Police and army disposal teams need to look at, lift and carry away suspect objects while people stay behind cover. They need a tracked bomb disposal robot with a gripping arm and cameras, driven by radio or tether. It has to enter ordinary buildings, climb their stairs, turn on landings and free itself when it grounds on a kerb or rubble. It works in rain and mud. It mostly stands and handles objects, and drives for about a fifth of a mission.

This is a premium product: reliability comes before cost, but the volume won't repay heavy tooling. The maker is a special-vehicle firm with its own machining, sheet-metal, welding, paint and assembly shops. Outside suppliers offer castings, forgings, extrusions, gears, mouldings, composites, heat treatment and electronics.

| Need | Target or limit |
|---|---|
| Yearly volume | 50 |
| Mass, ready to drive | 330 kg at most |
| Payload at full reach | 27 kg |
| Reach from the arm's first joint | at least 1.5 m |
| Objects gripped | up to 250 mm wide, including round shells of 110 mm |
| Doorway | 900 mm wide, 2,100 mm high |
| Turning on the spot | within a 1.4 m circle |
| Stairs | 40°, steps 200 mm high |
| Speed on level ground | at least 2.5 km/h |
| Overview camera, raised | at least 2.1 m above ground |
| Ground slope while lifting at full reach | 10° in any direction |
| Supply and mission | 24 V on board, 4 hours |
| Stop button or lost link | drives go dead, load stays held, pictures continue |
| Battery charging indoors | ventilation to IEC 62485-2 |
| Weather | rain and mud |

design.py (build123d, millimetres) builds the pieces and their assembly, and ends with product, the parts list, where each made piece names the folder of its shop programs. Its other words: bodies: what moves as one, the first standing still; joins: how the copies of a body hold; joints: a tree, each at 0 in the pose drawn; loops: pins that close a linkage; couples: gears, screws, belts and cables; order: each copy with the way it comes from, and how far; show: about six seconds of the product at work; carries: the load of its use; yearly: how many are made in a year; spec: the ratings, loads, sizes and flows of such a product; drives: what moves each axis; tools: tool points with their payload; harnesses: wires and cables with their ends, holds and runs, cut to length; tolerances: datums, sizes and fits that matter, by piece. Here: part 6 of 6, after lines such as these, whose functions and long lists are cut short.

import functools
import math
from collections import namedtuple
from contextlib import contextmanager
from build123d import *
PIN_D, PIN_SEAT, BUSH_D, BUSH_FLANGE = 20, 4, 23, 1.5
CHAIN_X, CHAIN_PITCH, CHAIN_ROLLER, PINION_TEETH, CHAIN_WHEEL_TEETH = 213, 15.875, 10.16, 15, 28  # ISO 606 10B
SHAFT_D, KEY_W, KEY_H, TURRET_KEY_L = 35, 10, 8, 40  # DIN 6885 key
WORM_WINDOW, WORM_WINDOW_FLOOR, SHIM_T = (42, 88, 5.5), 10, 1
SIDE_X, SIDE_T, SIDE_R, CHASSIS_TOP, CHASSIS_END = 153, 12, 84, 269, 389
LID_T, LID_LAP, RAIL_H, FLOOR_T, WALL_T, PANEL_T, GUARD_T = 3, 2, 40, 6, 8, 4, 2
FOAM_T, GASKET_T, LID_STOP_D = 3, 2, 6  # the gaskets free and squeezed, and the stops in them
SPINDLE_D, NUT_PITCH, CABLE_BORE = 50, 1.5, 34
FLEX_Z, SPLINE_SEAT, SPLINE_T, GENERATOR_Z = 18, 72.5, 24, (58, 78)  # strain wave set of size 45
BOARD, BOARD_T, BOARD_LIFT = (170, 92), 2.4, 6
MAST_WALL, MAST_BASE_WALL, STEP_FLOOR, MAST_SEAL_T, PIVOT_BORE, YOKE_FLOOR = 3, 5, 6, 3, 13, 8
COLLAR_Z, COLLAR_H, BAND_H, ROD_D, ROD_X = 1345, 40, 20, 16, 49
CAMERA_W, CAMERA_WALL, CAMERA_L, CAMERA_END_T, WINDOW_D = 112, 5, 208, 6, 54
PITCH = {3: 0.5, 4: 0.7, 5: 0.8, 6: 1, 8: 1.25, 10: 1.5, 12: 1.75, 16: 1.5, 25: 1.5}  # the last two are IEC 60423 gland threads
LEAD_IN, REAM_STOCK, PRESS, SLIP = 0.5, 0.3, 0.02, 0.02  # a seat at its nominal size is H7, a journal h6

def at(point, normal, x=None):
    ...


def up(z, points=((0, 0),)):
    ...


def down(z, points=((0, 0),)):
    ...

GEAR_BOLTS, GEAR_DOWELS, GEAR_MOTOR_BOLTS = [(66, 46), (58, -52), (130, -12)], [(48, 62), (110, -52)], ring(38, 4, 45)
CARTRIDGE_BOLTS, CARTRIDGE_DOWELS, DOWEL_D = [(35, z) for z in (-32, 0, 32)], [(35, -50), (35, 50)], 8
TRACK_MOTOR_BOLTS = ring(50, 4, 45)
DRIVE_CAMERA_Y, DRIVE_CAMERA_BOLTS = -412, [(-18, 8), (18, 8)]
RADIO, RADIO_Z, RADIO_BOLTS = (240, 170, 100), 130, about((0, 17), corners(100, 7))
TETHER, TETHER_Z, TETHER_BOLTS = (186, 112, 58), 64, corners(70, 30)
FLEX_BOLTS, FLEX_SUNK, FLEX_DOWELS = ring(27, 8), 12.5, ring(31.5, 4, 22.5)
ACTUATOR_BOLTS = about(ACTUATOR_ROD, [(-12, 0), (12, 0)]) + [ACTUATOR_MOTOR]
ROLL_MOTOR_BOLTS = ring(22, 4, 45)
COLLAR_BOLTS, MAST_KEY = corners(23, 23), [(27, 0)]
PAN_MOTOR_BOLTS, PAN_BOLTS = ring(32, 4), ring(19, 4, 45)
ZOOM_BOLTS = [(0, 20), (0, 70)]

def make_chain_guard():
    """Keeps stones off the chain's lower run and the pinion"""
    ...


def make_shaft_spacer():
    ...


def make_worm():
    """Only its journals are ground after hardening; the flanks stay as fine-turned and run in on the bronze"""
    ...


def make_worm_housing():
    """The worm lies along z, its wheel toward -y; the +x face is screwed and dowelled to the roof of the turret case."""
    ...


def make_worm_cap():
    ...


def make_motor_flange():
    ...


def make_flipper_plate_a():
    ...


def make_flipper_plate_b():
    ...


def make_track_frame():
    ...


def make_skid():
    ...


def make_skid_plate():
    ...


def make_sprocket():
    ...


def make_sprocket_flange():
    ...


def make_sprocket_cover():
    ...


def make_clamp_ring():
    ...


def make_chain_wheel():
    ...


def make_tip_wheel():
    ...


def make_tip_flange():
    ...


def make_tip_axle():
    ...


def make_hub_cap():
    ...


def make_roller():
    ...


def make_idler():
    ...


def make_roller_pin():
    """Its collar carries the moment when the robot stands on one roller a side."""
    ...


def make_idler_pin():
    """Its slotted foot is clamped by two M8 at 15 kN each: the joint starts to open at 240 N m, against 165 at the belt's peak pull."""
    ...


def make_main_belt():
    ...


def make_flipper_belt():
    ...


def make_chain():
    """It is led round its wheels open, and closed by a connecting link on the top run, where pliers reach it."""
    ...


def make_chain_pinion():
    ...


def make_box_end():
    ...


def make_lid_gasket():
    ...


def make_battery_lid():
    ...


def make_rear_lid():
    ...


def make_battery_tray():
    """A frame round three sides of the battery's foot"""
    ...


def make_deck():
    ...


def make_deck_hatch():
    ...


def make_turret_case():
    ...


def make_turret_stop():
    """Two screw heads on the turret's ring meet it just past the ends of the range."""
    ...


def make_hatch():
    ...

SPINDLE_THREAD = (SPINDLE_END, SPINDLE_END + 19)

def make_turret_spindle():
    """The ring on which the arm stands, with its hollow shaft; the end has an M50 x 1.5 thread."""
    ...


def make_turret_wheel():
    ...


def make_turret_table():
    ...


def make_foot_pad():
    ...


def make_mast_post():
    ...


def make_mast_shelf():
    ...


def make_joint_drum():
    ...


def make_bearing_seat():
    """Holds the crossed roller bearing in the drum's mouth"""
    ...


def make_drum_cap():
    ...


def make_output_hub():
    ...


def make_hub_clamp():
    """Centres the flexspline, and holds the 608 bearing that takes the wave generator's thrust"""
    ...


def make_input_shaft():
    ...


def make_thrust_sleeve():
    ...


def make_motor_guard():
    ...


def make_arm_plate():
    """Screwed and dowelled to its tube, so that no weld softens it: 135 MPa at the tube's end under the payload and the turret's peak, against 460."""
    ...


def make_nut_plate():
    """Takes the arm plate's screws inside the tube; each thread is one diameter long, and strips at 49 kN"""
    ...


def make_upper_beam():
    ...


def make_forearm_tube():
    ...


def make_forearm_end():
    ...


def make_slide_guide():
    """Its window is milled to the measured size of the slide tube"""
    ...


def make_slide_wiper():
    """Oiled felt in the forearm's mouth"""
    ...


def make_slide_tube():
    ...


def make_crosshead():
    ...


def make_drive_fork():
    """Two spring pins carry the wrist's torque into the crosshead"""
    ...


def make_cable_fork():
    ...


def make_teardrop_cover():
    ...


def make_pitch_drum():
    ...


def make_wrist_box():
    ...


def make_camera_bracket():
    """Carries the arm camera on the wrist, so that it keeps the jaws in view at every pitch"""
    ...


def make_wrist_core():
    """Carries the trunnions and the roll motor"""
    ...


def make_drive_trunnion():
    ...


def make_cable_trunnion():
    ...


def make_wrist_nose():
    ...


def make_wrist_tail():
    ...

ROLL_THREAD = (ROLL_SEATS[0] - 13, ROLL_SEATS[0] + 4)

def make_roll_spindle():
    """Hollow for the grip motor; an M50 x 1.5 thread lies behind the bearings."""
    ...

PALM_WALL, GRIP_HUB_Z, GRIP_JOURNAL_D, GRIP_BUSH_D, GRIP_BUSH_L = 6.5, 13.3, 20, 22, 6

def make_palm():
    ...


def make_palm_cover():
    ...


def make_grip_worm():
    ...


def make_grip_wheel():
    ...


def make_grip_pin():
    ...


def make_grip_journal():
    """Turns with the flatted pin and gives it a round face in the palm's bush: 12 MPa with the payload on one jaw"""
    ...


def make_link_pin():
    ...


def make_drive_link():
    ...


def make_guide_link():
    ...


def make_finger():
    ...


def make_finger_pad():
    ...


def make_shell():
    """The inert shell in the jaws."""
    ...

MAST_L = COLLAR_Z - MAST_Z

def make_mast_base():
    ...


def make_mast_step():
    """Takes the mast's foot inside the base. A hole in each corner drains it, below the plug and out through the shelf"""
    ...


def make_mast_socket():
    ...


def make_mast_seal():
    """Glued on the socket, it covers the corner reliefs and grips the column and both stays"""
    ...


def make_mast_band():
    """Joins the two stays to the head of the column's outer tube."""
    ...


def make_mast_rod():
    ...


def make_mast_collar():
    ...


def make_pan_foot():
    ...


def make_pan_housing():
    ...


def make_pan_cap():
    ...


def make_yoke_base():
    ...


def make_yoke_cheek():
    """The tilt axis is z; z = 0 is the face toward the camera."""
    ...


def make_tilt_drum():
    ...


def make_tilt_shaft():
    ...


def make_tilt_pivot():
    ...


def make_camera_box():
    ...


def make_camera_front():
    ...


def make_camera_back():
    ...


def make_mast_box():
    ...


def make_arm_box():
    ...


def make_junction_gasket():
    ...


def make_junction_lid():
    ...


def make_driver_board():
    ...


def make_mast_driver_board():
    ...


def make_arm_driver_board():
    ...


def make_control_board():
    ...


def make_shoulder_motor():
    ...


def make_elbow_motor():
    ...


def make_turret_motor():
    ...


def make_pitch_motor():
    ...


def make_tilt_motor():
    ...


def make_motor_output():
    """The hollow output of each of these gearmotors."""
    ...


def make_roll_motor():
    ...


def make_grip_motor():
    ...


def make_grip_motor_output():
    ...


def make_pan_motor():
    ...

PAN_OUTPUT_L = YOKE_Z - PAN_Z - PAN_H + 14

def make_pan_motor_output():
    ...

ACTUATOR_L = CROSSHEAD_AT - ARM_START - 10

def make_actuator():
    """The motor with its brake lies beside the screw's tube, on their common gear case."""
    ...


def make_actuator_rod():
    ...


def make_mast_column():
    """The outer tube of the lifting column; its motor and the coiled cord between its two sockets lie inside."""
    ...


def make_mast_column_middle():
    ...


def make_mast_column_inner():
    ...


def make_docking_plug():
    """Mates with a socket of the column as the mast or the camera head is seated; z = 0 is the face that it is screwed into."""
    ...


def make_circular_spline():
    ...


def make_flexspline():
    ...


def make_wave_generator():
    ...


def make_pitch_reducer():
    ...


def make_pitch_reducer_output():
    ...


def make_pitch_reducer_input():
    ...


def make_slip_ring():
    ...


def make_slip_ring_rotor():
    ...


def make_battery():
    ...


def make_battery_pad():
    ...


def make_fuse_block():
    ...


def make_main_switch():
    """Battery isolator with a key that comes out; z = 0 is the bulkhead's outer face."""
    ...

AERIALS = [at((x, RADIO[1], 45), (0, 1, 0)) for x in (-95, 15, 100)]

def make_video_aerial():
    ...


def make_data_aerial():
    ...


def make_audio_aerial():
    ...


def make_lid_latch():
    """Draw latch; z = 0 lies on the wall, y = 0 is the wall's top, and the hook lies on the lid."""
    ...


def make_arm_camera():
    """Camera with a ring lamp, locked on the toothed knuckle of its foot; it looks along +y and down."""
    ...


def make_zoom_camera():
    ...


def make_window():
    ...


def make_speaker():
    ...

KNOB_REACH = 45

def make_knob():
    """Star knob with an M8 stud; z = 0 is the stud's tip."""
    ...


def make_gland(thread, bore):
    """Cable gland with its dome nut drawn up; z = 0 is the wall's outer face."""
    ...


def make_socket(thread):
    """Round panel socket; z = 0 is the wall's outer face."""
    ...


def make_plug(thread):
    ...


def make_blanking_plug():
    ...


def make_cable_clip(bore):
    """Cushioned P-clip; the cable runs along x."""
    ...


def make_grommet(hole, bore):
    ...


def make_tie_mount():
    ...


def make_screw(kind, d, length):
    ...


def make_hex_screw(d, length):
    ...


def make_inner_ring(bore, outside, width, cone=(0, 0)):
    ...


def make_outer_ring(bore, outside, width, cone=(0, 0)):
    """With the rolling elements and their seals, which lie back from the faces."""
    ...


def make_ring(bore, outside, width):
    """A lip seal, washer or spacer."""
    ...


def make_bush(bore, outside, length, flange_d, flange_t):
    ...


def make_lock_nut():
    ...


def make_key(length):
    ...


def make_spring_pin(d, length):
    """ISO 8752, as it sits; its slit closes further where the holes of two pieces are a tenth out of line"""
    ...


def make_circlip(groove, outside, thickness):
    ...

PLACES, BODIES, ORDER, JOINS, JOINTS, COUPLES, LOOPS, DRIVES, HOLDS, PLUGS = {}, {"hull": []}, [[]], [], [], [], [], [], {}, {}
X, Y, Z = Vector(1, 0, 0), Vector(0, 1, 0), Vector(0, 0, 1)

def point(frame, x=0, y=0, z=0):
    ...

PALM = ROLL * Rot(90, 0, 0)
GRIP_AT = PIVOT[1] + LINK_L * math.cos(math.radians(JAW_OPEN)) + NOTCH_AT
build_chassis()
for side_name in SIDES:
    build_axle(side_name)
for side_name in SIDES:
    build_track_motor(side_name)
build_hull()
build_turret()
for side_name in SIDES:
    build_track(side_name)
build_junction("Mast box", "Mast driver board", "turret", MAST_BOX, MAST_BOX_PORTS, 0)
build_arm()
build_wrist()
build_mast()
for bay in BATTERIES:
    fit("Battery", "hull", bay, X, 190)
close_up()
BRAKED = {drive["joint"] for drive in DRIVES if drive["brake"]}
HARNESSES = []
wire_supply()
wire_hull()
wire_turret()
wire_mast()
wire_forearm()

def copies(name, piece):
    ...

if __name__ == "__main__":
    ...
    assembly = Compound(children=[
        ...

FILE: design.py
        *copies("Fuse block", make_fuse_block()),  # Fuse block
        *copies("Board spacer", make_ring(3.2, 6, BOARD_LIFT)),  # Board spacer
        *copies("Driver board", make_driver_board()),  # Driver board
        *copies("Control board", make_control_board()),  # Control board
        *copies("Battery tray", make_battery_tray()),  # Battery tray
        *copies("Tie mount", make_tie_mount()),  # Tie mount
        *copies("Turret table", make_turret_table()),  # Turret table
        *copies("Mast post", make_mast_post()),  # Mast post
        *copies("Mast shelf", make_mast_shelf()),  # Mast shelf
        *copies("Mast base", make_mast_base()),  # Mast base
        *copies("Mast step", make_mast_step()),  # Mast step
        *copies("Mast socket", make_mast_socket()),  # Mast socket
        *copies("Motor guard", make_motor_guard()),  # Motor guard
        *copies("Speaker", make_speaker()),  # Speaker
        *copies("Spring pin 8x40", make_spring_pin(DOWEL_D, 40)),  # Spring pin 8x40
        *copies("Foot pad", make_foot_pad()),  # Foot pad
        *copies("Joint drum", make_joint_drum()),  # Joint drum
        *copies("Bearing 6004 outer", make_outer_ring(20, 42, 12)),  # Bearing 6004 outer
        *copies("Bearing 6004 inner", make_inner_ring(20, 42, 12)),  # Bearing 6004 inner
        *copies("Input shaft", make_input_shaft()),  # Input shaft
        *copies("Shoulder wave generator", make_wave_generator()),  # Shoulder wave generator
        *copies("Shoulder circular spline", make_circular_spline()),  # Shoulder circular spline
        *copies("Shoulder flexspline", make_flexspline()),  # Shoulder flexspline
        *copies("Thrust sleeve", make_thrust_sleeve()),  # Thrust sleeve
        *copies("Hub clamp", make_hub_clamp()),  # Hub clamp
        *copies("Bearing 608 outer", make_outer_ring(8, 22, 7)),  # Bearing 608 outer
        *copies("Bearing 608 inner", make_inner_ring(8, 22, 7)),  # Bearing 608 inner
        *copies("Spring pin 6x24", make_spring_pin(6, 24)),  # Spring pin 6x24
        *copies("Spring pin 8x24", make_spring_pin(DOWEL_D, 24)),  # Spring pin 8x24
        *copies("Bearing seat", make_bearing_seat()),  # Bearing seat
        *copies("Bearing RB10016 outer", make_outer_ring(100, 140, 16)),  # Bearing RB10016 outer
        *copies("Bearing RB10016 inner", make_inner_ring(100, 140, 16)),  # Bearing RB10016 inner
        *copies("Output hub", make_output_hub()),  # Output hub
        *copies("Drum cap", make_drum_cap()),  # Drum cap
        *copies("Seal 110x130", make_ring(110, 130, 8)),  # Seal 110x130
        *copies("Shoulder motor", make_shoulder_motor()),  # Shoulder motor
        *copies("Shoulder motor output", make_motor_output()),  # Shoulder motor output
        *copies("Turret spindle", make_turret_spindle()),  # Turret spindle
        *copies("Turret case", make_turret_case()),  # Turret case
        *copies("Bearing 32010 outer", make_outer_ring(50, 80, 20, (0, 4))),  # Bearing 32010 outer
        *copies("Bearing 32010 inner", make_inner_ring(50, 80, 20, (0, 4))),  # Bearing 32010 inner
        *copies("Seal 62x80", make_ring(62, 80, 7)),  # Seal 62x80
        *copies("Hatch", make_hatch()),  # Hatch
        *copies("Turret stop", make_turret_stop()),  # Turret stop
        *copies("Turret key", make_key(TURRET_KEY_L)),  # Turret key
        *copies("Worm housing", make_worm_housing()),  # Worm housing
        *copies("Worm", make_worm()),  # Worm
        *copies("Bearing 32005 outer", make_outer_ring(25, 47, 15, (3, 0))),  # Bearing 32005 outer
        *copies("Bearing 32005 inner", make_inner_ring(25, 47, 15, (3, 0))),  # Bearing 32005 inner
        *copies("Shim", make_ring(37, 46.9, SHIM_T)),  # Shim
        *copies("Worm cap", make_worm_cap()),  # Worm cap
        *copies("Motor flange", make_motor_flange()),  # Motor flange
        *copies("Turret motor", make_turret_motor()),  # Turret motor
        *copies("Turret motor output", make_motor_output()),  # Turret motor output
        *copies("Turret wheel", make_turret_wheel()),  # Turret wheel
        *copies("Deck", make_deck()),  # Deck
        *copies("Lock nut", make_lock_nut()),  # Lock nut
        *copies("Socket M23", make_socket(25)),  # Socket M23
        *copies("Plug M23", make_plug(25)),  # Plug M23
        *copies("Main switch", make_main_switch()),  # Main switch
        *copies("Chain guard", make_chain_guard()),  # Chain guard
        *copies("Chain pinion", make_chain_pinion()),  # Chain pinion
        *copies("Washer 8x32", make_ring(8.4, 32, 2)),  # Washer 8x32
        *copies("Flipper plate A", make_flipper_plate_a()),  # Flipper plate A
        *copies("Roller pin", make_roller_pin()),  # Roller pin
        *copies("Roller", make_roller()),  # Roller
        *copies("Bush 20x23", make_bush(PIN_D, BUSH_D, 20, 30, BUSH_FLANGE)),  # Bush 20x23
        *copies("Idler pin", make_idler_pin()),  # Idler pin
        *copies("Idler", make_idler()),  # Idler
        *copies("Tip axle", make_tip_axle()),  # Tip axle
        *copies("Tip wheel", make_tip_wheel()),  # Tip wheel
        *copies("Bearing 6204 outer", make_outer_ring(20, 47, 14)),  # Bearing 6204 outer
        *copies("Bearing 6204 inner", make_inner_ring(20, 47, 14)),  # Bearing 6204 inner
        *copies("Tip flange", make_tip_flange()),  # Tip flange
        *copies("Washer 8x24", make_ring(8.4, 24, 2)),  # Washer 8x24
        *copies("Hub cap", make_hub_cap()),  # Hub cap
        *copies("Chain wheel", make_chain_wheel()),  # Chain wheel
        *copies("Sprocket flange", make_sprocket_flange()),  # Sprocket flange
        *copies("Sprocket", make_sprocket()),  # Sprocket
        *copies("Bearing 6007 outer", make_outer_ring(35, 62, 14)),  # Bearing 6007 outer
        *copies("Bearing 6007 inner", make_inner_ring(35, 62, 14)),  # Bearing 6007 inner
        *copies("Seal 50x62", make_ring(50, 62, 8)),  # Seal 50x62
        *copies("Shaft spacer", make_shaft_spacer()),  # Shaft spacer
        *copies("Sprocket cover", make_sprocket_cover()),  # Sprocket cover
        *copies("Flipper belt", make_flipper_belt()),  # Flipper belt
        *copies("Flipper plate B", make_flipper_plate_b()),  # Flipper plate B
        *copies("Clamp ring", make_clamp_ring()),  # Clamp ring
        *copies("Chain", make_chain()),  # Chain
        *copies("Track frame", make_track_frame()),  # Track frame
        *copies("Skid", make_skid()),  # Skid
        *copies("Skid plate", make_skid_plate()),  # Skid plate
        *copies("Main belt", make_main_belt()),  # Main belt
        *copies("Mast box", make_mast_box()),  # Mast box
        *copies("Mast driver board", make_mast_driver_board()),  # Mast driver board
        *copies("Gland M16x4", make_gland(16, 4)),  # Gland M16x4
        *copies("Gland M16x8", make_gland(16, 8)),  # Gland M16x8
        *copies("Gland M16x10", make_gland(16, 10)),  # Gland M16x10
        *copies("Upper beam", make_upper_beam()),  # Upper beam
        *copies("Nut plate", make_nut_plate()),  # Nut plate
        *copies("Arm plate", make_arm_plate()),  # Arm plate
        *copies("Elbow wave generator", make_wave_generator()),  # Elbow wave generator
        *copies("Elbow circular spline", make_circular_spline()),  # Elbow circular spline
        *copies("Elbow flexspline", make_flexspline()),  # Elbow flexspline
        *copies("Elbow motor", make_elbow_motor()),  # Elbow motor
        *copies("Elbow motor output", make_motor_output()),  # Elbow motor output
        *copies("Forearm tube", make_forearm_tube()),  # Forearm tube
        *copies("Forearm end", make_forearm_end()),  # Forearm end
        *copies("Actuator", make_actuator()),  # Actuator
        *copies("Actuator rod", make_actuator_rod()),  # Actuator rod
        *copies("Grommet 13x8", make_grommet(13, 8)),  # Grommet 13x8
        *copies("Slide guide", make_slide_guide()),  # Slide guide
        *copies("Slide wiper", make_slide_wiper()),  # Slide wiper
        *copies("Slide tube", make_slide_tube()),  # Slide tube
        *copies("Crosshead", make_crosshead()),  # Crosshead
        *copies("Arm box", make_arm_box()),  # Arm box
        *copies("Arm driver board", make_arm_driver_board()),  # Arm driver board
        *copies("Gland M16x6", make_gland(16, 6)),  # Gland M16x6
        *copies("Gland M16x5", make_gland(16, 5)),  # Gland M16x5
        *copies("Gland M25x17", make_gland(25, 17)),  # Gland M25x17
        *copies("Cable fork", make_cable_fork()),  # Cable fork
        *copies("Bearing 6005 outer", make_outer_ring(25, 47, 12)),  # Bearing 6005 outer
        *copies("Bearing 6005 inner", make_inner_ring(25, 47, 12)),  # Bearing 6005 inner
        *copies("Wrist box", make_wrist_box()),  # Wrist box
        *copies("Wrist core", make_wrist_core()),  # Wrist core
        *copies("Roll motor", make_roll_motor()),  # Roll motor
        *copies("Roll motor output", make_motor_output()),  # Roll motor output
        *copies("Cable trunnion", make_cable_trunnion()),  # Cable trunnion
        *copies("Drive trunnion", make_drive_trunnion()),  # Drive trunnion
        *copies("Shim 25x35", make_ring(25.1, 35, SHIM_T)),  # Shim 25x35
        *copies("Palm", make_palm()),  # Palm
        *copies("Bush 10x12", make_bush(10, 12, 8, 18, 1)),  # Bush 10x12
        *copies("Grip worm", make_grip_worm()),  # Grip worm
        *copies("Grip wheel", make_grip_wheel()),  # Grip wheel
        *copies("Palm cover", make_palm_cover()),  # Palm cover
        *copies("Bush 20x22", make_ring(GRIP_JOURNAL_D, GRIP_BUSH_D + 2 * PRESS, GRIP_BUSH_L)),  # Bush 20x22
        *copies("Grip journal", make_grip_journal()),  # Grip journal
        *copies("Drive link", make_drive_link()),  # Drive link
        *copies("Guide link", make_guide_link()),  # Guide link
        *copies("Finger", make_finger()),  # Finger
        *copies("Finger pad", make_finger_pad()),  # Finger pad
        *copies("Grip pin", make_grip_pin()),  # Grip pin
        *copies("Circlip 10", make_circlip(10, 20, 1.2)),  # Circlip 10
        *copies("Link pin", make_link_pin()),  # Link pin
        *copies("Circlip 7", make_circlip(7, 14, 0.9)),  # Circlip 7

        *copies("Roll spindle", make_roll_spindle()),  # Roll spindle
        *copies("Grip motor", make_grip_motor()),  # Grip motor
        *copies("Grip motor output", make_grip_motor_output()),  # Grip motor output
        *copies("Wrist nose", make_wrist_nose()),  # Wrist nose
        *copies("Bearing 6910 outer", make_outer_ring(50, 72, 12)),  # Bearing 6910 outer
        *copies("Bearing 6910 inner", make_inner_ring(50, 72, 12)),  # Bearing 6910 inner
        *copies("Slip ring", make_slip_ring()),  # Slip ring
        *copies("Slip ring rotor", make_slip_ring_rotor()),  # Slip ring rotor
        *copies("Wrist tail", make_wrist_tail()),  # Wrist tail
        *copies("Drive fork", make_drive_fork()),  # Drive fork
        *copies("Pitch reducer", make_pitch_reducer()),  # Pitch reducer
        *copies("Pitch reducer output", make_pitch_reducer_output()),  # Pitch reducer output
        *copies("Pitch reducer input", make_pitch_reducer_input()),  # Pitch reducer input
        *copies("Pitch drum", make_pitch_drum()),  # Pitch drum
        *copies("Pitch motor", make_pitch_motor()),  # Pitch motor
        *copies("Pitch motor output", make_motor_output()),  # Pitch motor output
        *copies("Camera bracket", make_camera_bracket()),  # Camera bracket
        *copies("Arm camera", make_arm_camera()),  # Arm camera
        *copies("Teardrop cover", make_teardrop_cover()),  # Teardrop cover
        *copies("Blanking plug", make_blanking_plug()),  # Blanking plug
        *copies("Docking plug", make_docking_plug()),  # Docking plug
        *copies("Mast seal", make_mast_seal()),  # Mast seal
        *copies("Mast column", make_mast_column()),  # Mast column
        *copies("Mast column middle", make_mast_column_middle()),  # Mast column middle
        *copies("Mast column inner", make_mast_column_inner()),  # Mast column inner
        *copies("Mast band", make_mast_band()),  # Mast band
        *copies("Mast rod", make_mast_rod()),  # Mast rod
        *copies("Rod buffer", make_ring(ROD_D - 0.2, 21, 20)),  # Rod buffer
        *copies("Mast collar", make_mast_collar()),  # Mast collar
        *copies("Knob", make_knob()),  # Knob
        *copies("Pan foot", make_pan_foot()),  # Pan foot
        *copies("Pan housing", make_pan_housing()),  # Pan housing
        *copies("Pan cap", make_pan_cap()),  # Pan cap
        *copies("Pan motor", make_pan_motor()),  # Pan motor
        *copies("Pan motor output", make_pan_motor_output()),  # Pan motor output
        *copies("Yoke base", make_yoke_base()),  # Yoke base
        *copies("Grommet 20x13", make_grommet(20, 13)),  # Grommet 20x13
        *copies("Grommet 20x8", make_grommet(20, 8)),  # Grommet 20x8
        *copies("Grommet 17x6", make_grommet(17, 6)),  # Grommet 17x6
        *copies("Grommet 13x3", make_grommet(PIVOT_BORE, 3)),  # Grommet 13x3
        *copies("Camera box", make_camera_box()),  # Camera box
        *copies("Zoom camera", make_zoom_camera()),  # Zoom camera
        *copies("Camera front", make_camera_front()),  # Camera front
        *copies("Window", make_window()),  # Window
        *copies("Camera back", make_camera_back()),  # Camera back
        *copies("Tilt pivot", make_tilt_pivot()),  # Tilt pivot
        *copies("Shim 20x28", make_ring(20.1, 28, SHIM_T)),  # Shim 20x28
        *copies("Yoke cheek", make_yoke_cheek()),  # Yoke cheek
        *copies("Tilt shaft", make_tilt_shaft()),  # Tilt shaft
        *copies("Tilt drum", make_tilt_drum()),  # Tilt drum
        *copies("Cable clip 4", make_cable_clip(4)),  # Cable clip 4
        *copies("Cable clip 11", make_cable_clip(11)),  # Cable clip 11
        *copies("Cable clip 5", make_cable_clip(5)),  # Cable clip 5
        *copies("Tilt motor", make_tilt_motor()),  # Tilt motor
        *copies("Tilt motor output", make_motor_output()),  # Tilt motor output
        *copies("Battery", make_battery()),  # Battery
        *copies("Deck hatch", make_deck_hatch()),  # Deck hatch
        *copies("Box end", make_box_end()),  # Box end
        *copies("Lid gasket", make_lid_gasket()),  # Lid gasket
        *copies("Lid stop", make_ring(4.2, LID_STOP_D, GASKET_T)),  # Lid stop
        *copies("Battery lid", make_battery_lid()),  # Battery lid
        *copies("Battery pad", make_battery_pad()),  # Battery pad
        *copies("Rear lid", make_rear_lid()),  # Rear lid
        *copies("Lid latch", make_lid_latch()),  # Lid latch
        *copies("Junction gasket", make_junction_gasket()),  # Junction gasket
        *copies("Junction lid", make_junction_lid()),  # Junction lid
        *copies("Video aerial", make_video_aerial()),  # Video aerial
        *copies("Data aerial", make_data_aerial()),  # Data aerial
        *copies("Audio aerial", make_audio_aerial()),  # Audio aerial
        *copies("Shell", make_shell()),  # Shell
        *copies("Button screw M3x12", make_screw("Button", 3, 12)),  # Button screw M3x12
        *copies("Button screw M4x8", make_screw("Button", 4, 8)),  # Button screw M4x8
        *copies("Button screw M4x10", make_screw("Button", 4, 10)),  # Button screw M4x10
        *copies("Button screw M4x12", make_screw("Button", 4, 12)),  # Button screw M4x12
        *copies("Button screw M6x6", make_screw("Button", 6, 6)),  # Button screw M6x6
        *copies("Button screw M6x8", make_screw("Button", 6, 8)),  # Button screw M6x8
        *copies("Button screw M6x16", make_screw("Button", 6, 16)),  # Button screw M6x16
        *copies("Button screw M6x20", make_screw("Button", 6, 20)),  # Button screw M6x20
        *copies("Button screw M8x16", make_screw("Button", 8, 16)),  # Button screw M8x16
        *copies("Button screw M10x25", make_screw("Button", 10, 25)),  # Button screw M10x25
        *copies("Cap screw M3x8", make_screw("Cap", 3, 8)),  # Cap screw M3x8
        *copies("Cap screw M4x20", make_screw("Cap", 4, 20)),  # Cap screw M4x20
        *copies("Cap screw M4x25", make_screw("Cap", 4, 25)),  # Cap screw M4x25
        *copies("Cap screw M4x30", make_screw("Cap", 4, 30)),  # Cap screw M4x30
        *copies("Cap screw M4x50", make_screw("Cap", 4, 50)),  # Cap screw M4x50
        *copies("Cap screw M5x14", make_screw("Cap", 5, 14)),  # Cap screw M5x14
        *copies("Cap screw M5x16", make_screw("Cap", 5, 16)),  # Cap screw M5x16
        *copies("Cap screw M5x40", make_screw("Cap", 5, 40)),  # Cap screw M5x40
        *copies("Cap screw M5x120", make_screw("Cap", 5, 120)),  # Cap screw M5x120
        *copies("Cap screw M6x6", make_screw("Cap", 6, 6)),  # Cap screw M6x6
        *copies("Cap screw M6x16", make_screw("Cap", 6, 16)),  # Cap screw M6x16
        *copies("Cap screw M6x30", make_screw("Cap", 6, 30)),  # Cap screw M6x30
        *copies("Cap screw M6x60", make_screw("Cap", 6, 60)),  # Cap screw M6x60
        *copies("Cap screw M6x80", make_screw("Cap", 6, 80)),  # Cap screw M6x80
        *copies("Cap screw M8x30", make_screw("Cap", 8, 30)),  # Cap screw M8x30
        *copies("Cap screw M8x35", make_screw("Cap", 8, 35)),  # Cap screw M8x35
        *copies("Cap screw M8x40", make_screw("Cap", 8, 40)),  # Cap screw M8x40
        *copies("Cap screw M8x120", make_screw("Cap", 8, 120)),  # Cap screw M8x120
        *copies("Cap screw M8x160", make_screw("Cap", 8, 160)),  # Cap screw M8x160
        *copies("Cap screw M10x25", make_screw("Cap", 10, 25)),  # Cap screw M10x25
        *copies("Cap screw M10x30", make_screw("Cap", 10, 30)),  # Cap screw M10x30
        *copies("Cap screw M10x35", make_screw("Cap", 10, 35)),  # Cap screw M10x35
        *copies("Cap screw M10x40", make_screw("Cap", 10, 40)),  # Cap screw M10x40
        *copies("Cap screw M12x50", make_screw("Cap", 12, 50)),  # Cap screw M12x50
        *copies("Cap screw M5x5", make_screw("Cap", 5, 5)),  # Cap screw M5x5
        *copies("Countersunk screw M4x8", make_screw("Countersunk", 4, 8)),  # Countersunk screw M4x8
        *copies("Countersunk screw M4x10", make_screw("Countersunk", 4, 10)),  # Countersunk screw M4x10
        *copies("Countersunk screw M4x12", make_screw("Countersunk", 4, 12)),  # Countersunk screw M4x12
        *copies("Countersunk screw M4x25", make_screw("Countersunk", 4, 25)),  # Countersunk screw M4x25
        *copies("Countersunk screw M5x16", make_screw("Countersunk", 5, 16)),  # Countersunk screw M5x16
        *copies("Countersunk screw M5x20", make_screw("Countersunk", 5, 20)),  # Countersunk screw M5x20
        *copies("Countersunk screw M5x25", make_screw("Countersunk", 5, 25)),  # Countersunk screw M5x25
        *copies("Countersunk screw M5x30", make_screw("Countersunk", 5, 30)),  # Countersunk screw M5x30
        *copies("Countersunk screw M6x20", make_screw("Countersunk", 6, 20)),  # Countersunk screw M6x20
        *copies("Countersunk screw M6x25", make_screw("Countersunk", 6, 25)),  # Countersunk screw M6x25
        *copies("Countersunk screw M8x25", make_screw("Countersunk", 8, 25)),  # Countersunk screw M8x25
        *copies("Countersunk screw M8x30", make_screw("Countersunk", 8, 30)),  # Countersunk screw M8x30
        *copies("Countersunk screw M8x35", make_screw("Countersunk", 8, 35)),  # Countersunk screw M8x35
        *copies("Countersunk screw M10x25", make_screw("Countersunk", 10, 25)),  # Countersunk screw M10x25
        *copies("Countersunk screw M10x30", make_screw("Countersunk", 10, 30)),  # Countersunk screw M10x30
        *copies("Countersunk screw M10x35", make_screw("Countersunk", 10, 35)),  # Countersunk screw M10x35
        *copies("Countersunk screw M10x40", make_screw("Countersunk", 10, 40)),  # Countersunk screw M10x40
        *copies("Hex screw M8x25", make_hex_screw(8, 25)),  # Hex screw M8x25
        *copies("Set screw M5x25", make_screw("Set", 5, 25)),  # Set screw M5x25
        *copies("Set screw M8x20", make_screw("Set", 8, 20)),  # Set screw M8x20
    ])

# ---------------------------------------------------------------- product

ALU, SHEET, STRONG_ALU, STEEL, ALLOY, STAINLESS, GEAR_STEEL = "aluminium 6061-T6", "aluminium 5052-H32", "aluminium 7075-T6", "steel C45", "alloy steel 42CrMo4", "stainless steel 420", "case-hardening steel 16MnCr5"
DARK, HULL_GREY, LIGHT, WARM, WHEEL_GREY = "#4a4b4e paint", "#868b96 paint", "#c3c8d0 paint", "#a5a3a1 paint", "#7d7873 paint"
MADE = {
    (ALU, DARK): ["Left side plate", "Right side plate", "Axle tube", "Belly plate", "Belly hatch", "Chassis lid", "Axle carrier", "Flipper plate A", "Flipper plate B", "Track frame", "Skid plate", "Frame post", "Cable duct", "Tube collar", "Bumper lug", "Jack block", "Sprocket", "Tip wheel"],
    (SHEET, DARK): ["End wall", "Chain guard"],
    (ALU, HULL_GREY): ["Bumper", "Hull floor", "Body rail", "Rail sleeve", "Lid ledge", "Front panel", "Nose side", "Bulkhead", "Front bulkhead", "Box end", "Rear side", "Rear panel", "Rear lid", "Deck", "Deck ledge", "Deck hatch", "Vent hood"],
    (SHEET, HULL_GREY): ["Battery lid"],
    (ALU, WHEEL_GREY): ["Sprocket flange", "Tip flange", "Pitch drum"],
    (ALU, WARM): ["Sprocket cover", "Hub cap", "Bearing seat", "Drum cap", "Upper beam", "Forearm tube", "Forearm end", "Drive fork", "Cable fork", "Teardrop cover", "Tilt drum", "Arm box", "Mast box", "Junction lid"],
    ("aluminium A356", WARM): ["Joint drum"],
    (ALU, LIGHT): ["Floor channel", "Turret case", "Hatch", "Turret stop", "Turret table", "Foot pad", "Mast post", "Mast shelf", "Motor guard", "Wrist box", "Camera bracket", "Wrist nose", "Wrist tail", "Mast base", "Mast step", "Mast socket", "Mast band", "Mast rod",
                   "Mast collar", "Pan foot", "Pan housing", "Pan cap", "Yoke base", "Yoke cheek", "Camera box", "Camera front", "Camera back"],
    (ALU, "anodised aluminium"): ["Gear case", "Gear plate", "Long rod spacer", "Short rod spacer", "Worm housing", "Crosshead", "Slide tube", "Roller", "Idler", "Wrist core", "Palm", "Battery tray"],
    (STRONG_ALU, "anodised aluminium"): ["Torque rod", "Worm cap", "Motor flange", "Output hub", "Hub clamp", "Thrust sleeve", "Palm cover", "Guide link", "Clamp ring", "Shaft spacer", "Roll spindle", "Tilt pivot", "Tilt shaft"],
    (STRONG_ALU, DARK): ["Finger"],
    (STRONG_ALU, WARM): ["Arm plate"],
    (STEEL, "zinc steel"): ["End washer", "Nut plate", "Flipper hub", "Chain wheel", "Turret spindle", "Input shaft"],
    (ALLOY, "zinc steel"): ["Tip axle", "Drive trunnion", "Cable trunnion", "Grip pin", "Link pin", "Drive link"],
    (ALLOY, "blackened steel"): ["Cross shaft", "Worm", "Grip worm"],
    (STAINLESS, "stainless steel"): ["Roller pin", "Idler pin", "Grip journal"],
    (GEAR_STEEL, "blackened steel"): ["Axle gear", "Countershaft", "Counter gear"],
    ("acetal (POM)", "white plastic"): ["Skid", "Slide guide", "Fairlead"],
    ("rubber NBR", "black rubber"): ["Finger pad"],
    ("foam", "black rubber"): ["Lid gasket", "Junction gasket"],  # closed-cell EPDM
    ("rubber EPDM", "#c3c8d0 rubber"): ["Mast seal"],
    ("felt", "grey felt"): ["Slide wiper"],
    ("FR4", "green plastic"): ["Driver board", "Mast driver board", "Arm driver board", "Control board"],
}


def threads(places, d, depth, male=False, pitch=None):
    return [{"male": male, "d": d, "pitch": pitch or PITCH[d], "from": point(place), "to": point(place, z=-depth)} for place in places]


def bought(name, grams, finish="aluminium", material="aluminium", **more):
    return {"bought": name, "grams": grams, "finish": finish, "material": material, **more}


def motor_parts(piece, name, grams, moving="output", moving_grams=60, fixed_threads=(), moving_threads=(), finish="#8f9296 paint"):
    return {piece: bought(name, grams, finish, threads=list(fixed_threads)), f"{piece} {moving}": bought(name, moving_grams, "steel", "steel", threads=list(moving_threads))}


def strain_wave(title, ratio):
    name = f"high-torque strain wave reducer set, size 45, {ratio}:1"
    return {f"{title} wave generator": bought(name, 640, "steel", "steel"), f"{title} circular spline": bought(name, 1220, "steel", "steel"),
            f"{title} flexspline": bought(name, 440, "steel", "steel", threads=threads(down(FLEX_Z, FLEX_BOLTS), 12, 12))}


MADE_THREADS = {name: {"threads": threads(down(start), SPINDLE_D, end - start, True, NUT_PITCH)} for name, (start, end) in (("Turret spindle", SPINDLE_THREAD), ("Roll spindle", ROLL_THREAD))}
PANEL_THREAD = threads(up(0), 22, WALL_T + 9, True, 1.5)
BOUGHT = {
    **motor_parts("Track motor", "planetary gear motor 24 V 1500 W, 25:1, with spring brake", 9500, "shaft", 450, threads(down(0, TRACK_MOTOR_BOLTS), 8, 18), threads(down(SIDE_X - CHAIN_X - 4), 8, 18), "black paint"),
    **motor_parts("Flipper motor", "planetary gear motor 24 V 300 W, 280:1, 200 N m, with hardened pinion, spring brake and multi-turn position sensor", 5700, "pinion", 550, threads(down(0, GEAR_MOTOR_BOLTS), 8, 18), finish="black paint"),
    **motor_parts("Turret motor", "hypoid angle gear motor 24 V 150 W, 30:1, with spring brake and multi-turn position sensor", 2100),
    **motor_parts("Shoulder motor", "hypoid angle gear motor 24 V 250 W, 12.5:1, with spring brake and multi-turn position sensor", 3400),
    **motor_parts("Elbow motor", "hypoid angle gear motor 24 V 150 W, 12.5:1, with spring brake and multi-turn position sensor", 2500),
    **motor_parts("Pitch motor", "hypoid angle gear motor 24 V 80 W, 7.5:1, with spring brake and multi-turn position sensor", 1250),
    **motor_parts("Roll motor", "planetary gear motor 24 V 50 W, 400:1, with spring brake", 1000, fixed_threads=threads(down(0, ROLL_MOTOR_BOLTS), 5, 12), finish="black paint"),
    **motor_parts("Grip motor", "planetary gear motor 24 V 30 W, 7000 rpm, 246:1", 380, moving_grams=15, finish="black paint"),
    **motor_parts("Pan motor", "hollow shaft gear motor 24 V 10 W, 600:1, with output bearing, slip clutch and position sensor", 800, "output", 140, threads(down(0, PAN_MOTOR_BOLTS), 4, 10), threads(down(-PAN_OUTPUT_L, PAN_BOLTS), 4, 10)),
    **motor_parts("Tilt motor", "worm gear motor 24 V 10 W, 600:1, with slip clutch and position sensor", 600, finish="#aab2bd paint"),
    **motor_parts("Actuator", "ball screw linear actuator 24 V 80 W, 2600 N, peak 3500 N, stroke 150, with spring brake, end stops and potentiometer", 1700, "rod", 300, threads(down(0, ACTUATOR_BOLTS), 6, 13), threads(up(ACTUATOR_L), 10, 20)),
    **{"Mast column" + part: bought("lifting column: telescopic lead screw linear actuator with motor 24 V 30 W, 250 N, stroke 610, self-locking, with end stops, potentiometer and a coiled 16-core cord", grams, LIGHT, threads=holes)
       for part, grams, holes in (("", 2100, []), (" middle", 900, []), (" inner", 1100, threads(up(MAST_L, COLLAR_BOLTS), 5, 13)))},
    "Turret wheel": bought("throated worm wheel CuSn12, module 3, 40 teeth, bore 50 with keyway", 2900, "bronze", "bronze"),
    "Grip wheel": bought("throated worm wheel CuAl10Ni, module 1.5, 28 teeth, bore 15 with two flats", 190, "bronze", "bronze"),
    **strain_wave("Shoulder", 160),
    **strain_wave("Elbow", 160),
    **{"Pitch reducer" + part: bought("strain wave reducer unit, size 25, 160:1", grams, "steel", "steel") for part, grams in (("", 1050), (" output", 330), (" input", 180))},
    "Slip ring": bought("through-bore slip ring 46 x 82, 2 x 5 A", 160, "black plastic"),
    "Slip ring rotor": bought("through-bore slip ring 46 x 82, 2 x 5 A", 70),
    "Main belt": bought("endless steel-corded track belt AT20 x 78 x 2020, with cleats", 2700, "#2c2d2b rubber", "rubber"),
    "Flipper belt": bought("endless steel-corded track belt AT20 x 78 x 1680, with cleats", 2250, "#2c2d2b rubber", "rubber"),
    "Chain": bought("roller chain ISO 606 10B-1, 52 links, one of them a connecting link with spring clip", 760, "blackened steel", "steel"),
    "Chain pinion": bought("chain sprocket 10B-1, 15 teeth, bore 25 with keyway", 480, "blackened steel", "steel"),
    "Battery": bought("sealed lead-acid battery 12 V 60 Ah, case LB2, with M6 studs", 18500, "dark grey plastic", "ABS"),
    "Battery pad": bought("self-adhesive foam pad 100 x 50 x 6", 5, "black rubber", "foam"),
    "Track controller": bought("two-channel motor controller 24 V 2 x 100 A, CAN, with brake outputs, precharge and a safe stop input", 900, "black paint"),
    "Contactor": bought("sealed DC contactor 24 V 250 A", 430, "black plastic", "PA6"),
    "Fuse block": bought("power distribution block with fuses of 200 A, 60 A, 20 A, 15 A, 10 A and 3 A", 520, "black plastic", "PA6"),
    "Main switch": bought("battery isolator switch 24 V 250 A", 160, "red plastic", "PA6", threads=threads(up(12), 22, 12, True, 1.5)),
    "Charge socket": bought("panel socket 22 mm, 2 pins, 20 A, with cap, for the charger", 55, threads=PANEL_THREAD),
    "Docking plug": bought("floating blind-mate plug, 22 pins, 3 A", 25, "black plastic", "PA6", threads=threads(up(0), 25, 6, True)),
    "Socket M23": bought("round socket M23, keyed, 4 power and 12 signal pins", 70, "steel", "brass", threads=threads(up(0), 25, 6, True) + threads(up(14), 23, 8, True, 1)),
    "Plug M23": bought("round plug M23, keyed, 4 power and 12 signal pins", 70, "steel", "brass", threads=threads(down(6), 23, 8, pitch=1)),
    "Blanking plug": bought("hexagon blanking plug M16 x 1.5", 6, threads=threads(up(0), 16, 4, True)),
    "Lid latch": bought("stainless draw latch", 35, "stainless steel", "stainless steel"),
    "Rail cap": bought("ribbed tube plug 30 x 40", 6, "#c3c8d0 plastic", "HDPE"),
    "Rod buffer": bought("rubber sleeve 16 x 21 x 20", 4, "black rubber", "rubber"),
    "Radio": bought("data and video radio 24 V 15 W in a sealed case", 3200, "#6f7270 paint", threads=threads(down(0, RADIO_BOLTS), 6, 12) + threads(AERIALS, 12, 12)),
    "Tether unit": bought("fibre and wire tether modem 24 V 3 W in a sealed case", 800, "#8b8e88 paint", threads=threads(down(0, TETHER_BOLTS), 6, 12)),
    "Video aerial": bought("collinear aerial with M12 foot", 220, "#55524e plastic", "PA6", threads=threads(up(0), 12, 10, True)),
    "Data aerial": bought("whip aerial with M12 foot", 140, "#55524e plastic", "PA6", threads=threads(up(0), 12, 10, True)),
    "Audio aerial": bought("sprung whip aerial with M12 foot", 150, "#55524e plastic", "PA6", threads=threads(up(0), 12, 10, True)),
    "Stop button": bought("latching emergency stop switch 22 mm, 24 V 6 A", 50, "red plastic", "PA6", threads=PANEL_THREAD),
    "Key switch": bought("key switch 22 mm, 24 V 10 A", 60, "chrome", "brass", threads=PANEL_THREAD),
    "Pendant socket": bought("panel socket 22 mm, 4 pins, for the hand controller", 45, threads=PANEL_THREAD),
    "Panel nut": bought("panel nut M22 x 1.5", 4, "black plastic", "PA6", threads=threads(up(6), 22, 6, pitch=1.5)),
    "Drive camera": bought("sealed driving camera 12 V 2 W", 260, LIGHT, threads=threads(up(0, DRIVE_CAMERA_BOLTS), 5, 10)),
    "Arm camera": bought("sealed camera with ring lamp 12 V 5 W, 70 degree lens, on a locking tilt foot", 300, LIGHT),
    "Zoom camera": bought("colour zoom camera block 12 V 4 W, with serial control of zoom and focus, and its microphone's sound on the video line", 380, "black plastic", threads=threads([at((x, CAMERA_WALL - CAMERA_W / 2, z), -Y) for x, z in ZOOM_BOLTS], 4, 10)),
    "Window": bought("coated glass disc 64 x 3", 24, "clear", "glass"),
    "Speaker": bought("weatherproof active speaker 12 V 3 W", 250, "black plastic", "ABS"),
    "Knob": bought("star knob DIN 6336 M8 x 45", 45, "black plastic", "steel", threads=threads(down(0), 8, KNOB_REACH, True)),
    **{name: bought(f"cable gland M{d} x 1.5 with a {name.split('x')[-1]} mm seal", d - 8, "black plastic", "PA6", threads=threads(up(0), d, 6, True))
       for d in (16, 25) for name in PLACES if name.startswith(f"Gland M{d}")},
    **{name: bought(f"cushioned P-clip {name.split()[-1]} mm", 3, "black plastic", "PA6") for name in PLACES if name.startswith("Cable clip")},
    **{name: bought(f"rubber {name.lower()}", 3, "black rubber", "rubber") for name in PLACES if name.startswith("Grommet")},
    "Tie mount": bought("self-adhesive cable tie mount 25 x 25", 2, "white plastic", "PA6"),
    "Lock nut": bought("self-locking shaft nut KM10, M50 x 1.5", 130, "steel", "steel", threads=threads(up(11), 50, 11, pitch=1.5)),
    "Turret key": bought("parallel key DIN 6885 A 10 x 8 x 40", 24, "steel", "steel"),
    **{name: {"bought": f"ISO2338 {name.split()[-1]}"} for name in PLACES if name.startswith("Dowel")},
    "Spring pin 6x24": bought("slotted spring pin ISO 8752 6 x 24", 3.3, "blackened steel", "spring steel"),
    "Spring pin 8x24": bought("slotted spring pin ISO 8752 8 x 24", 5.7, "blackened steel", "spring steel"),
    "Spring pin 8x40": bought("slotted spring pin ISO 8752 8 x 40", 9.5, "blackened steel", "spring steel"),
    "Shim": bought("shim ring DIN 988 37 x 47 x 1", 5, "steel", "steel"),
    "Shim 25x35": bought("shim ring DIN 988 25 x 35 x 1", 4, "steel", "steel"),
    "Shim 20x28": bought("shim ring DIN 988 20 x 28 x 1", 2, "steel", "steel"),
    "Needle bearing": bought("drawn cup needle roller bearing HK4020", 46, "steel", "steel"),
    "Thrust washer": bought("hardened thrust washer AS4060", 12, "steel", "steel"),
    "Lid stop": bought("stainless spacer ring 4.2 x 6 x 2", 0.2, "stainless steel", "stainless steel"),
    "Board spacer": bought("nylon spacer 3.2 x 6 x 6", 0.2, "white plastic", "PA6"),
    "Washer 8x24": bought("washer ISO 7093 8.4 x 24 x 2", 6, "zinc steel", "steel"),
    "Washer 8x16": {"bought": "ISO7089 M8"},
    "Washer 8x32": bought("washer 8.4 x 32 x 2", 12, "zinc steel", "steel"),
    "Washer 8x40": bought("washer 8.4 x 40 x 2", 19, "zinc steel", "steel"),
    "Bush 50x55": bought("flanged plain bush 50 x 55 x 22.5, PTFE-lined bronze", 95, "bronze", "bronze"),
    "Bush 20x23": bought("flanged plain bush 20 x 23 x 21.5, PTFE-lined bronze", 20, "bronze", "bronze"),
    "Bush 20x22": bought("plain bush 20 x 22 x 6, PTFE-lined bronze", 4, "bronze", "bronze"),
    "Bush 10x12": bought("flanged plain bush 10 x 12 x 9, PTFE-lined bronze", 4, "bronze", "bronze"),
    "Seal 50x62": bought("shaft seal NBR 50 x 62 x 8", 15, "black rubber", "rubber NBR"),
    "Seal 60x72": bought("shaft seal NBR 60 x 72 x 8", 18, "black rubber", "rubber NBR"),
    "Seal 62x80": bought("shaft seal NBR 62 x 80 x 7", 20, "black rubber", "rubber NBR"),
    "Seal 110x130": bought("shaft seal NBR 110 x 130 x 8", 55, "black rubber", "rubber NBR"),
    "Circlip 7": {"bought": "DIN6799 7"},
    "Circlip 10": {"bought": "DIN6799 10"},
    "Shell": bought("inert practice shell", 11000, "#5c5c45 paint", "steel", prop=True),
    **{f"Bearing {size} {part}": {"bought": f"BEARING {size}"} for size in (608, 6004, 6005, 6204) for part in ("outer", "inner")},
    **{f"Bearing {size} {part}": bought(f"{kind} bearing {size}", round(grams * share), "steel", "steel")
       for size, kind, grams in ((6007, "sealed ball", 155), (6910, "sealed ball", 130), (32005, "taper roller", 115), (32010, "taper roller", 370), ("RB10016", "crossed roller", 830))
       for part, share in (("outer", 0.65), ("inner", 0.35))},
}
# Dowels that share a joint's torque, line up bearing seats or set a mesh: their pieces are screwed together in the jig, reamed as one, and marked as a set
REAMED_TOGETHER = [["Arm plate", "Upper beam"], ["Arm plate", "Forearm tube"], ["Deck", "Turret case"], ["Worm housing", "Turret case"], ["Gear plate", "Gear case"]]
PAYLOAD_KG = 27
STANDARDS = {"Cap": "ISO4762", "Button": "ISO7380", "Countersunk": "ISO10642", "Hex": "ISO4017", "Set": "ISO4026"}

product = {
    "name": "Tracked bomb disposal robot",
    "yearly": 50,
    "pieces": {
        **{name: {"folder": name.lower().replace(" ", "_"), "material": material, "finish": finish, **MADE_THREADS.get(name, {})} for (material, finish), names in MADE.items() for name in names},
        **BOUGHT,
        **{name: {"bought": f"{STANDARDS[name.split()[0]]} {name.split()[-1]}"} for name in PLACES if " screw M" in name},
    },
    "bodies": BODIES,
    "joins": JOINS,
    "joints": JOINTS,
    "couples": COUPLES,
    "loops": LOOPS,
    "drives": DRIVES,
    "tools": [{"on": "Palm-1", "at": point(PALM, 0, GRIP_AT), "payload_kg": PAYLOAD_KG}],
    "carries": [{"on": ["Finger-2"], "newtons": round(9.81 * PAYLOAD_KG)}],
    "tolerances": {"together": REAMED_TOGETHER},
    "harnesses": HARNESSES,
    "order": ORDER[0],
    "show": [
        {"move": {"left track": 180, "right track": 180, "front articulators": -31, "rear articulators": 45, "mast lift": 200, "camera pan": 40}, "seconds": 1.3},
        {"move": {"shoulder": 105, "elbow": 115, "turret": 35, "camera pan": -15, "camera tilt": -25}, "seconds": 1.7},
        {"move": {"extension": 150, "wrist roll": 90}, "seconds": 1},
        {"move": {"shoulder": 120, "elbow": 59, "wrist pitch": 61}, "seconds": 1.2},
        {"move": {"grip": 45}, "seconds": 0.8},
    ],
    "spec": {"grams": 330000, "volts": 24, "run_hours": 4},
}
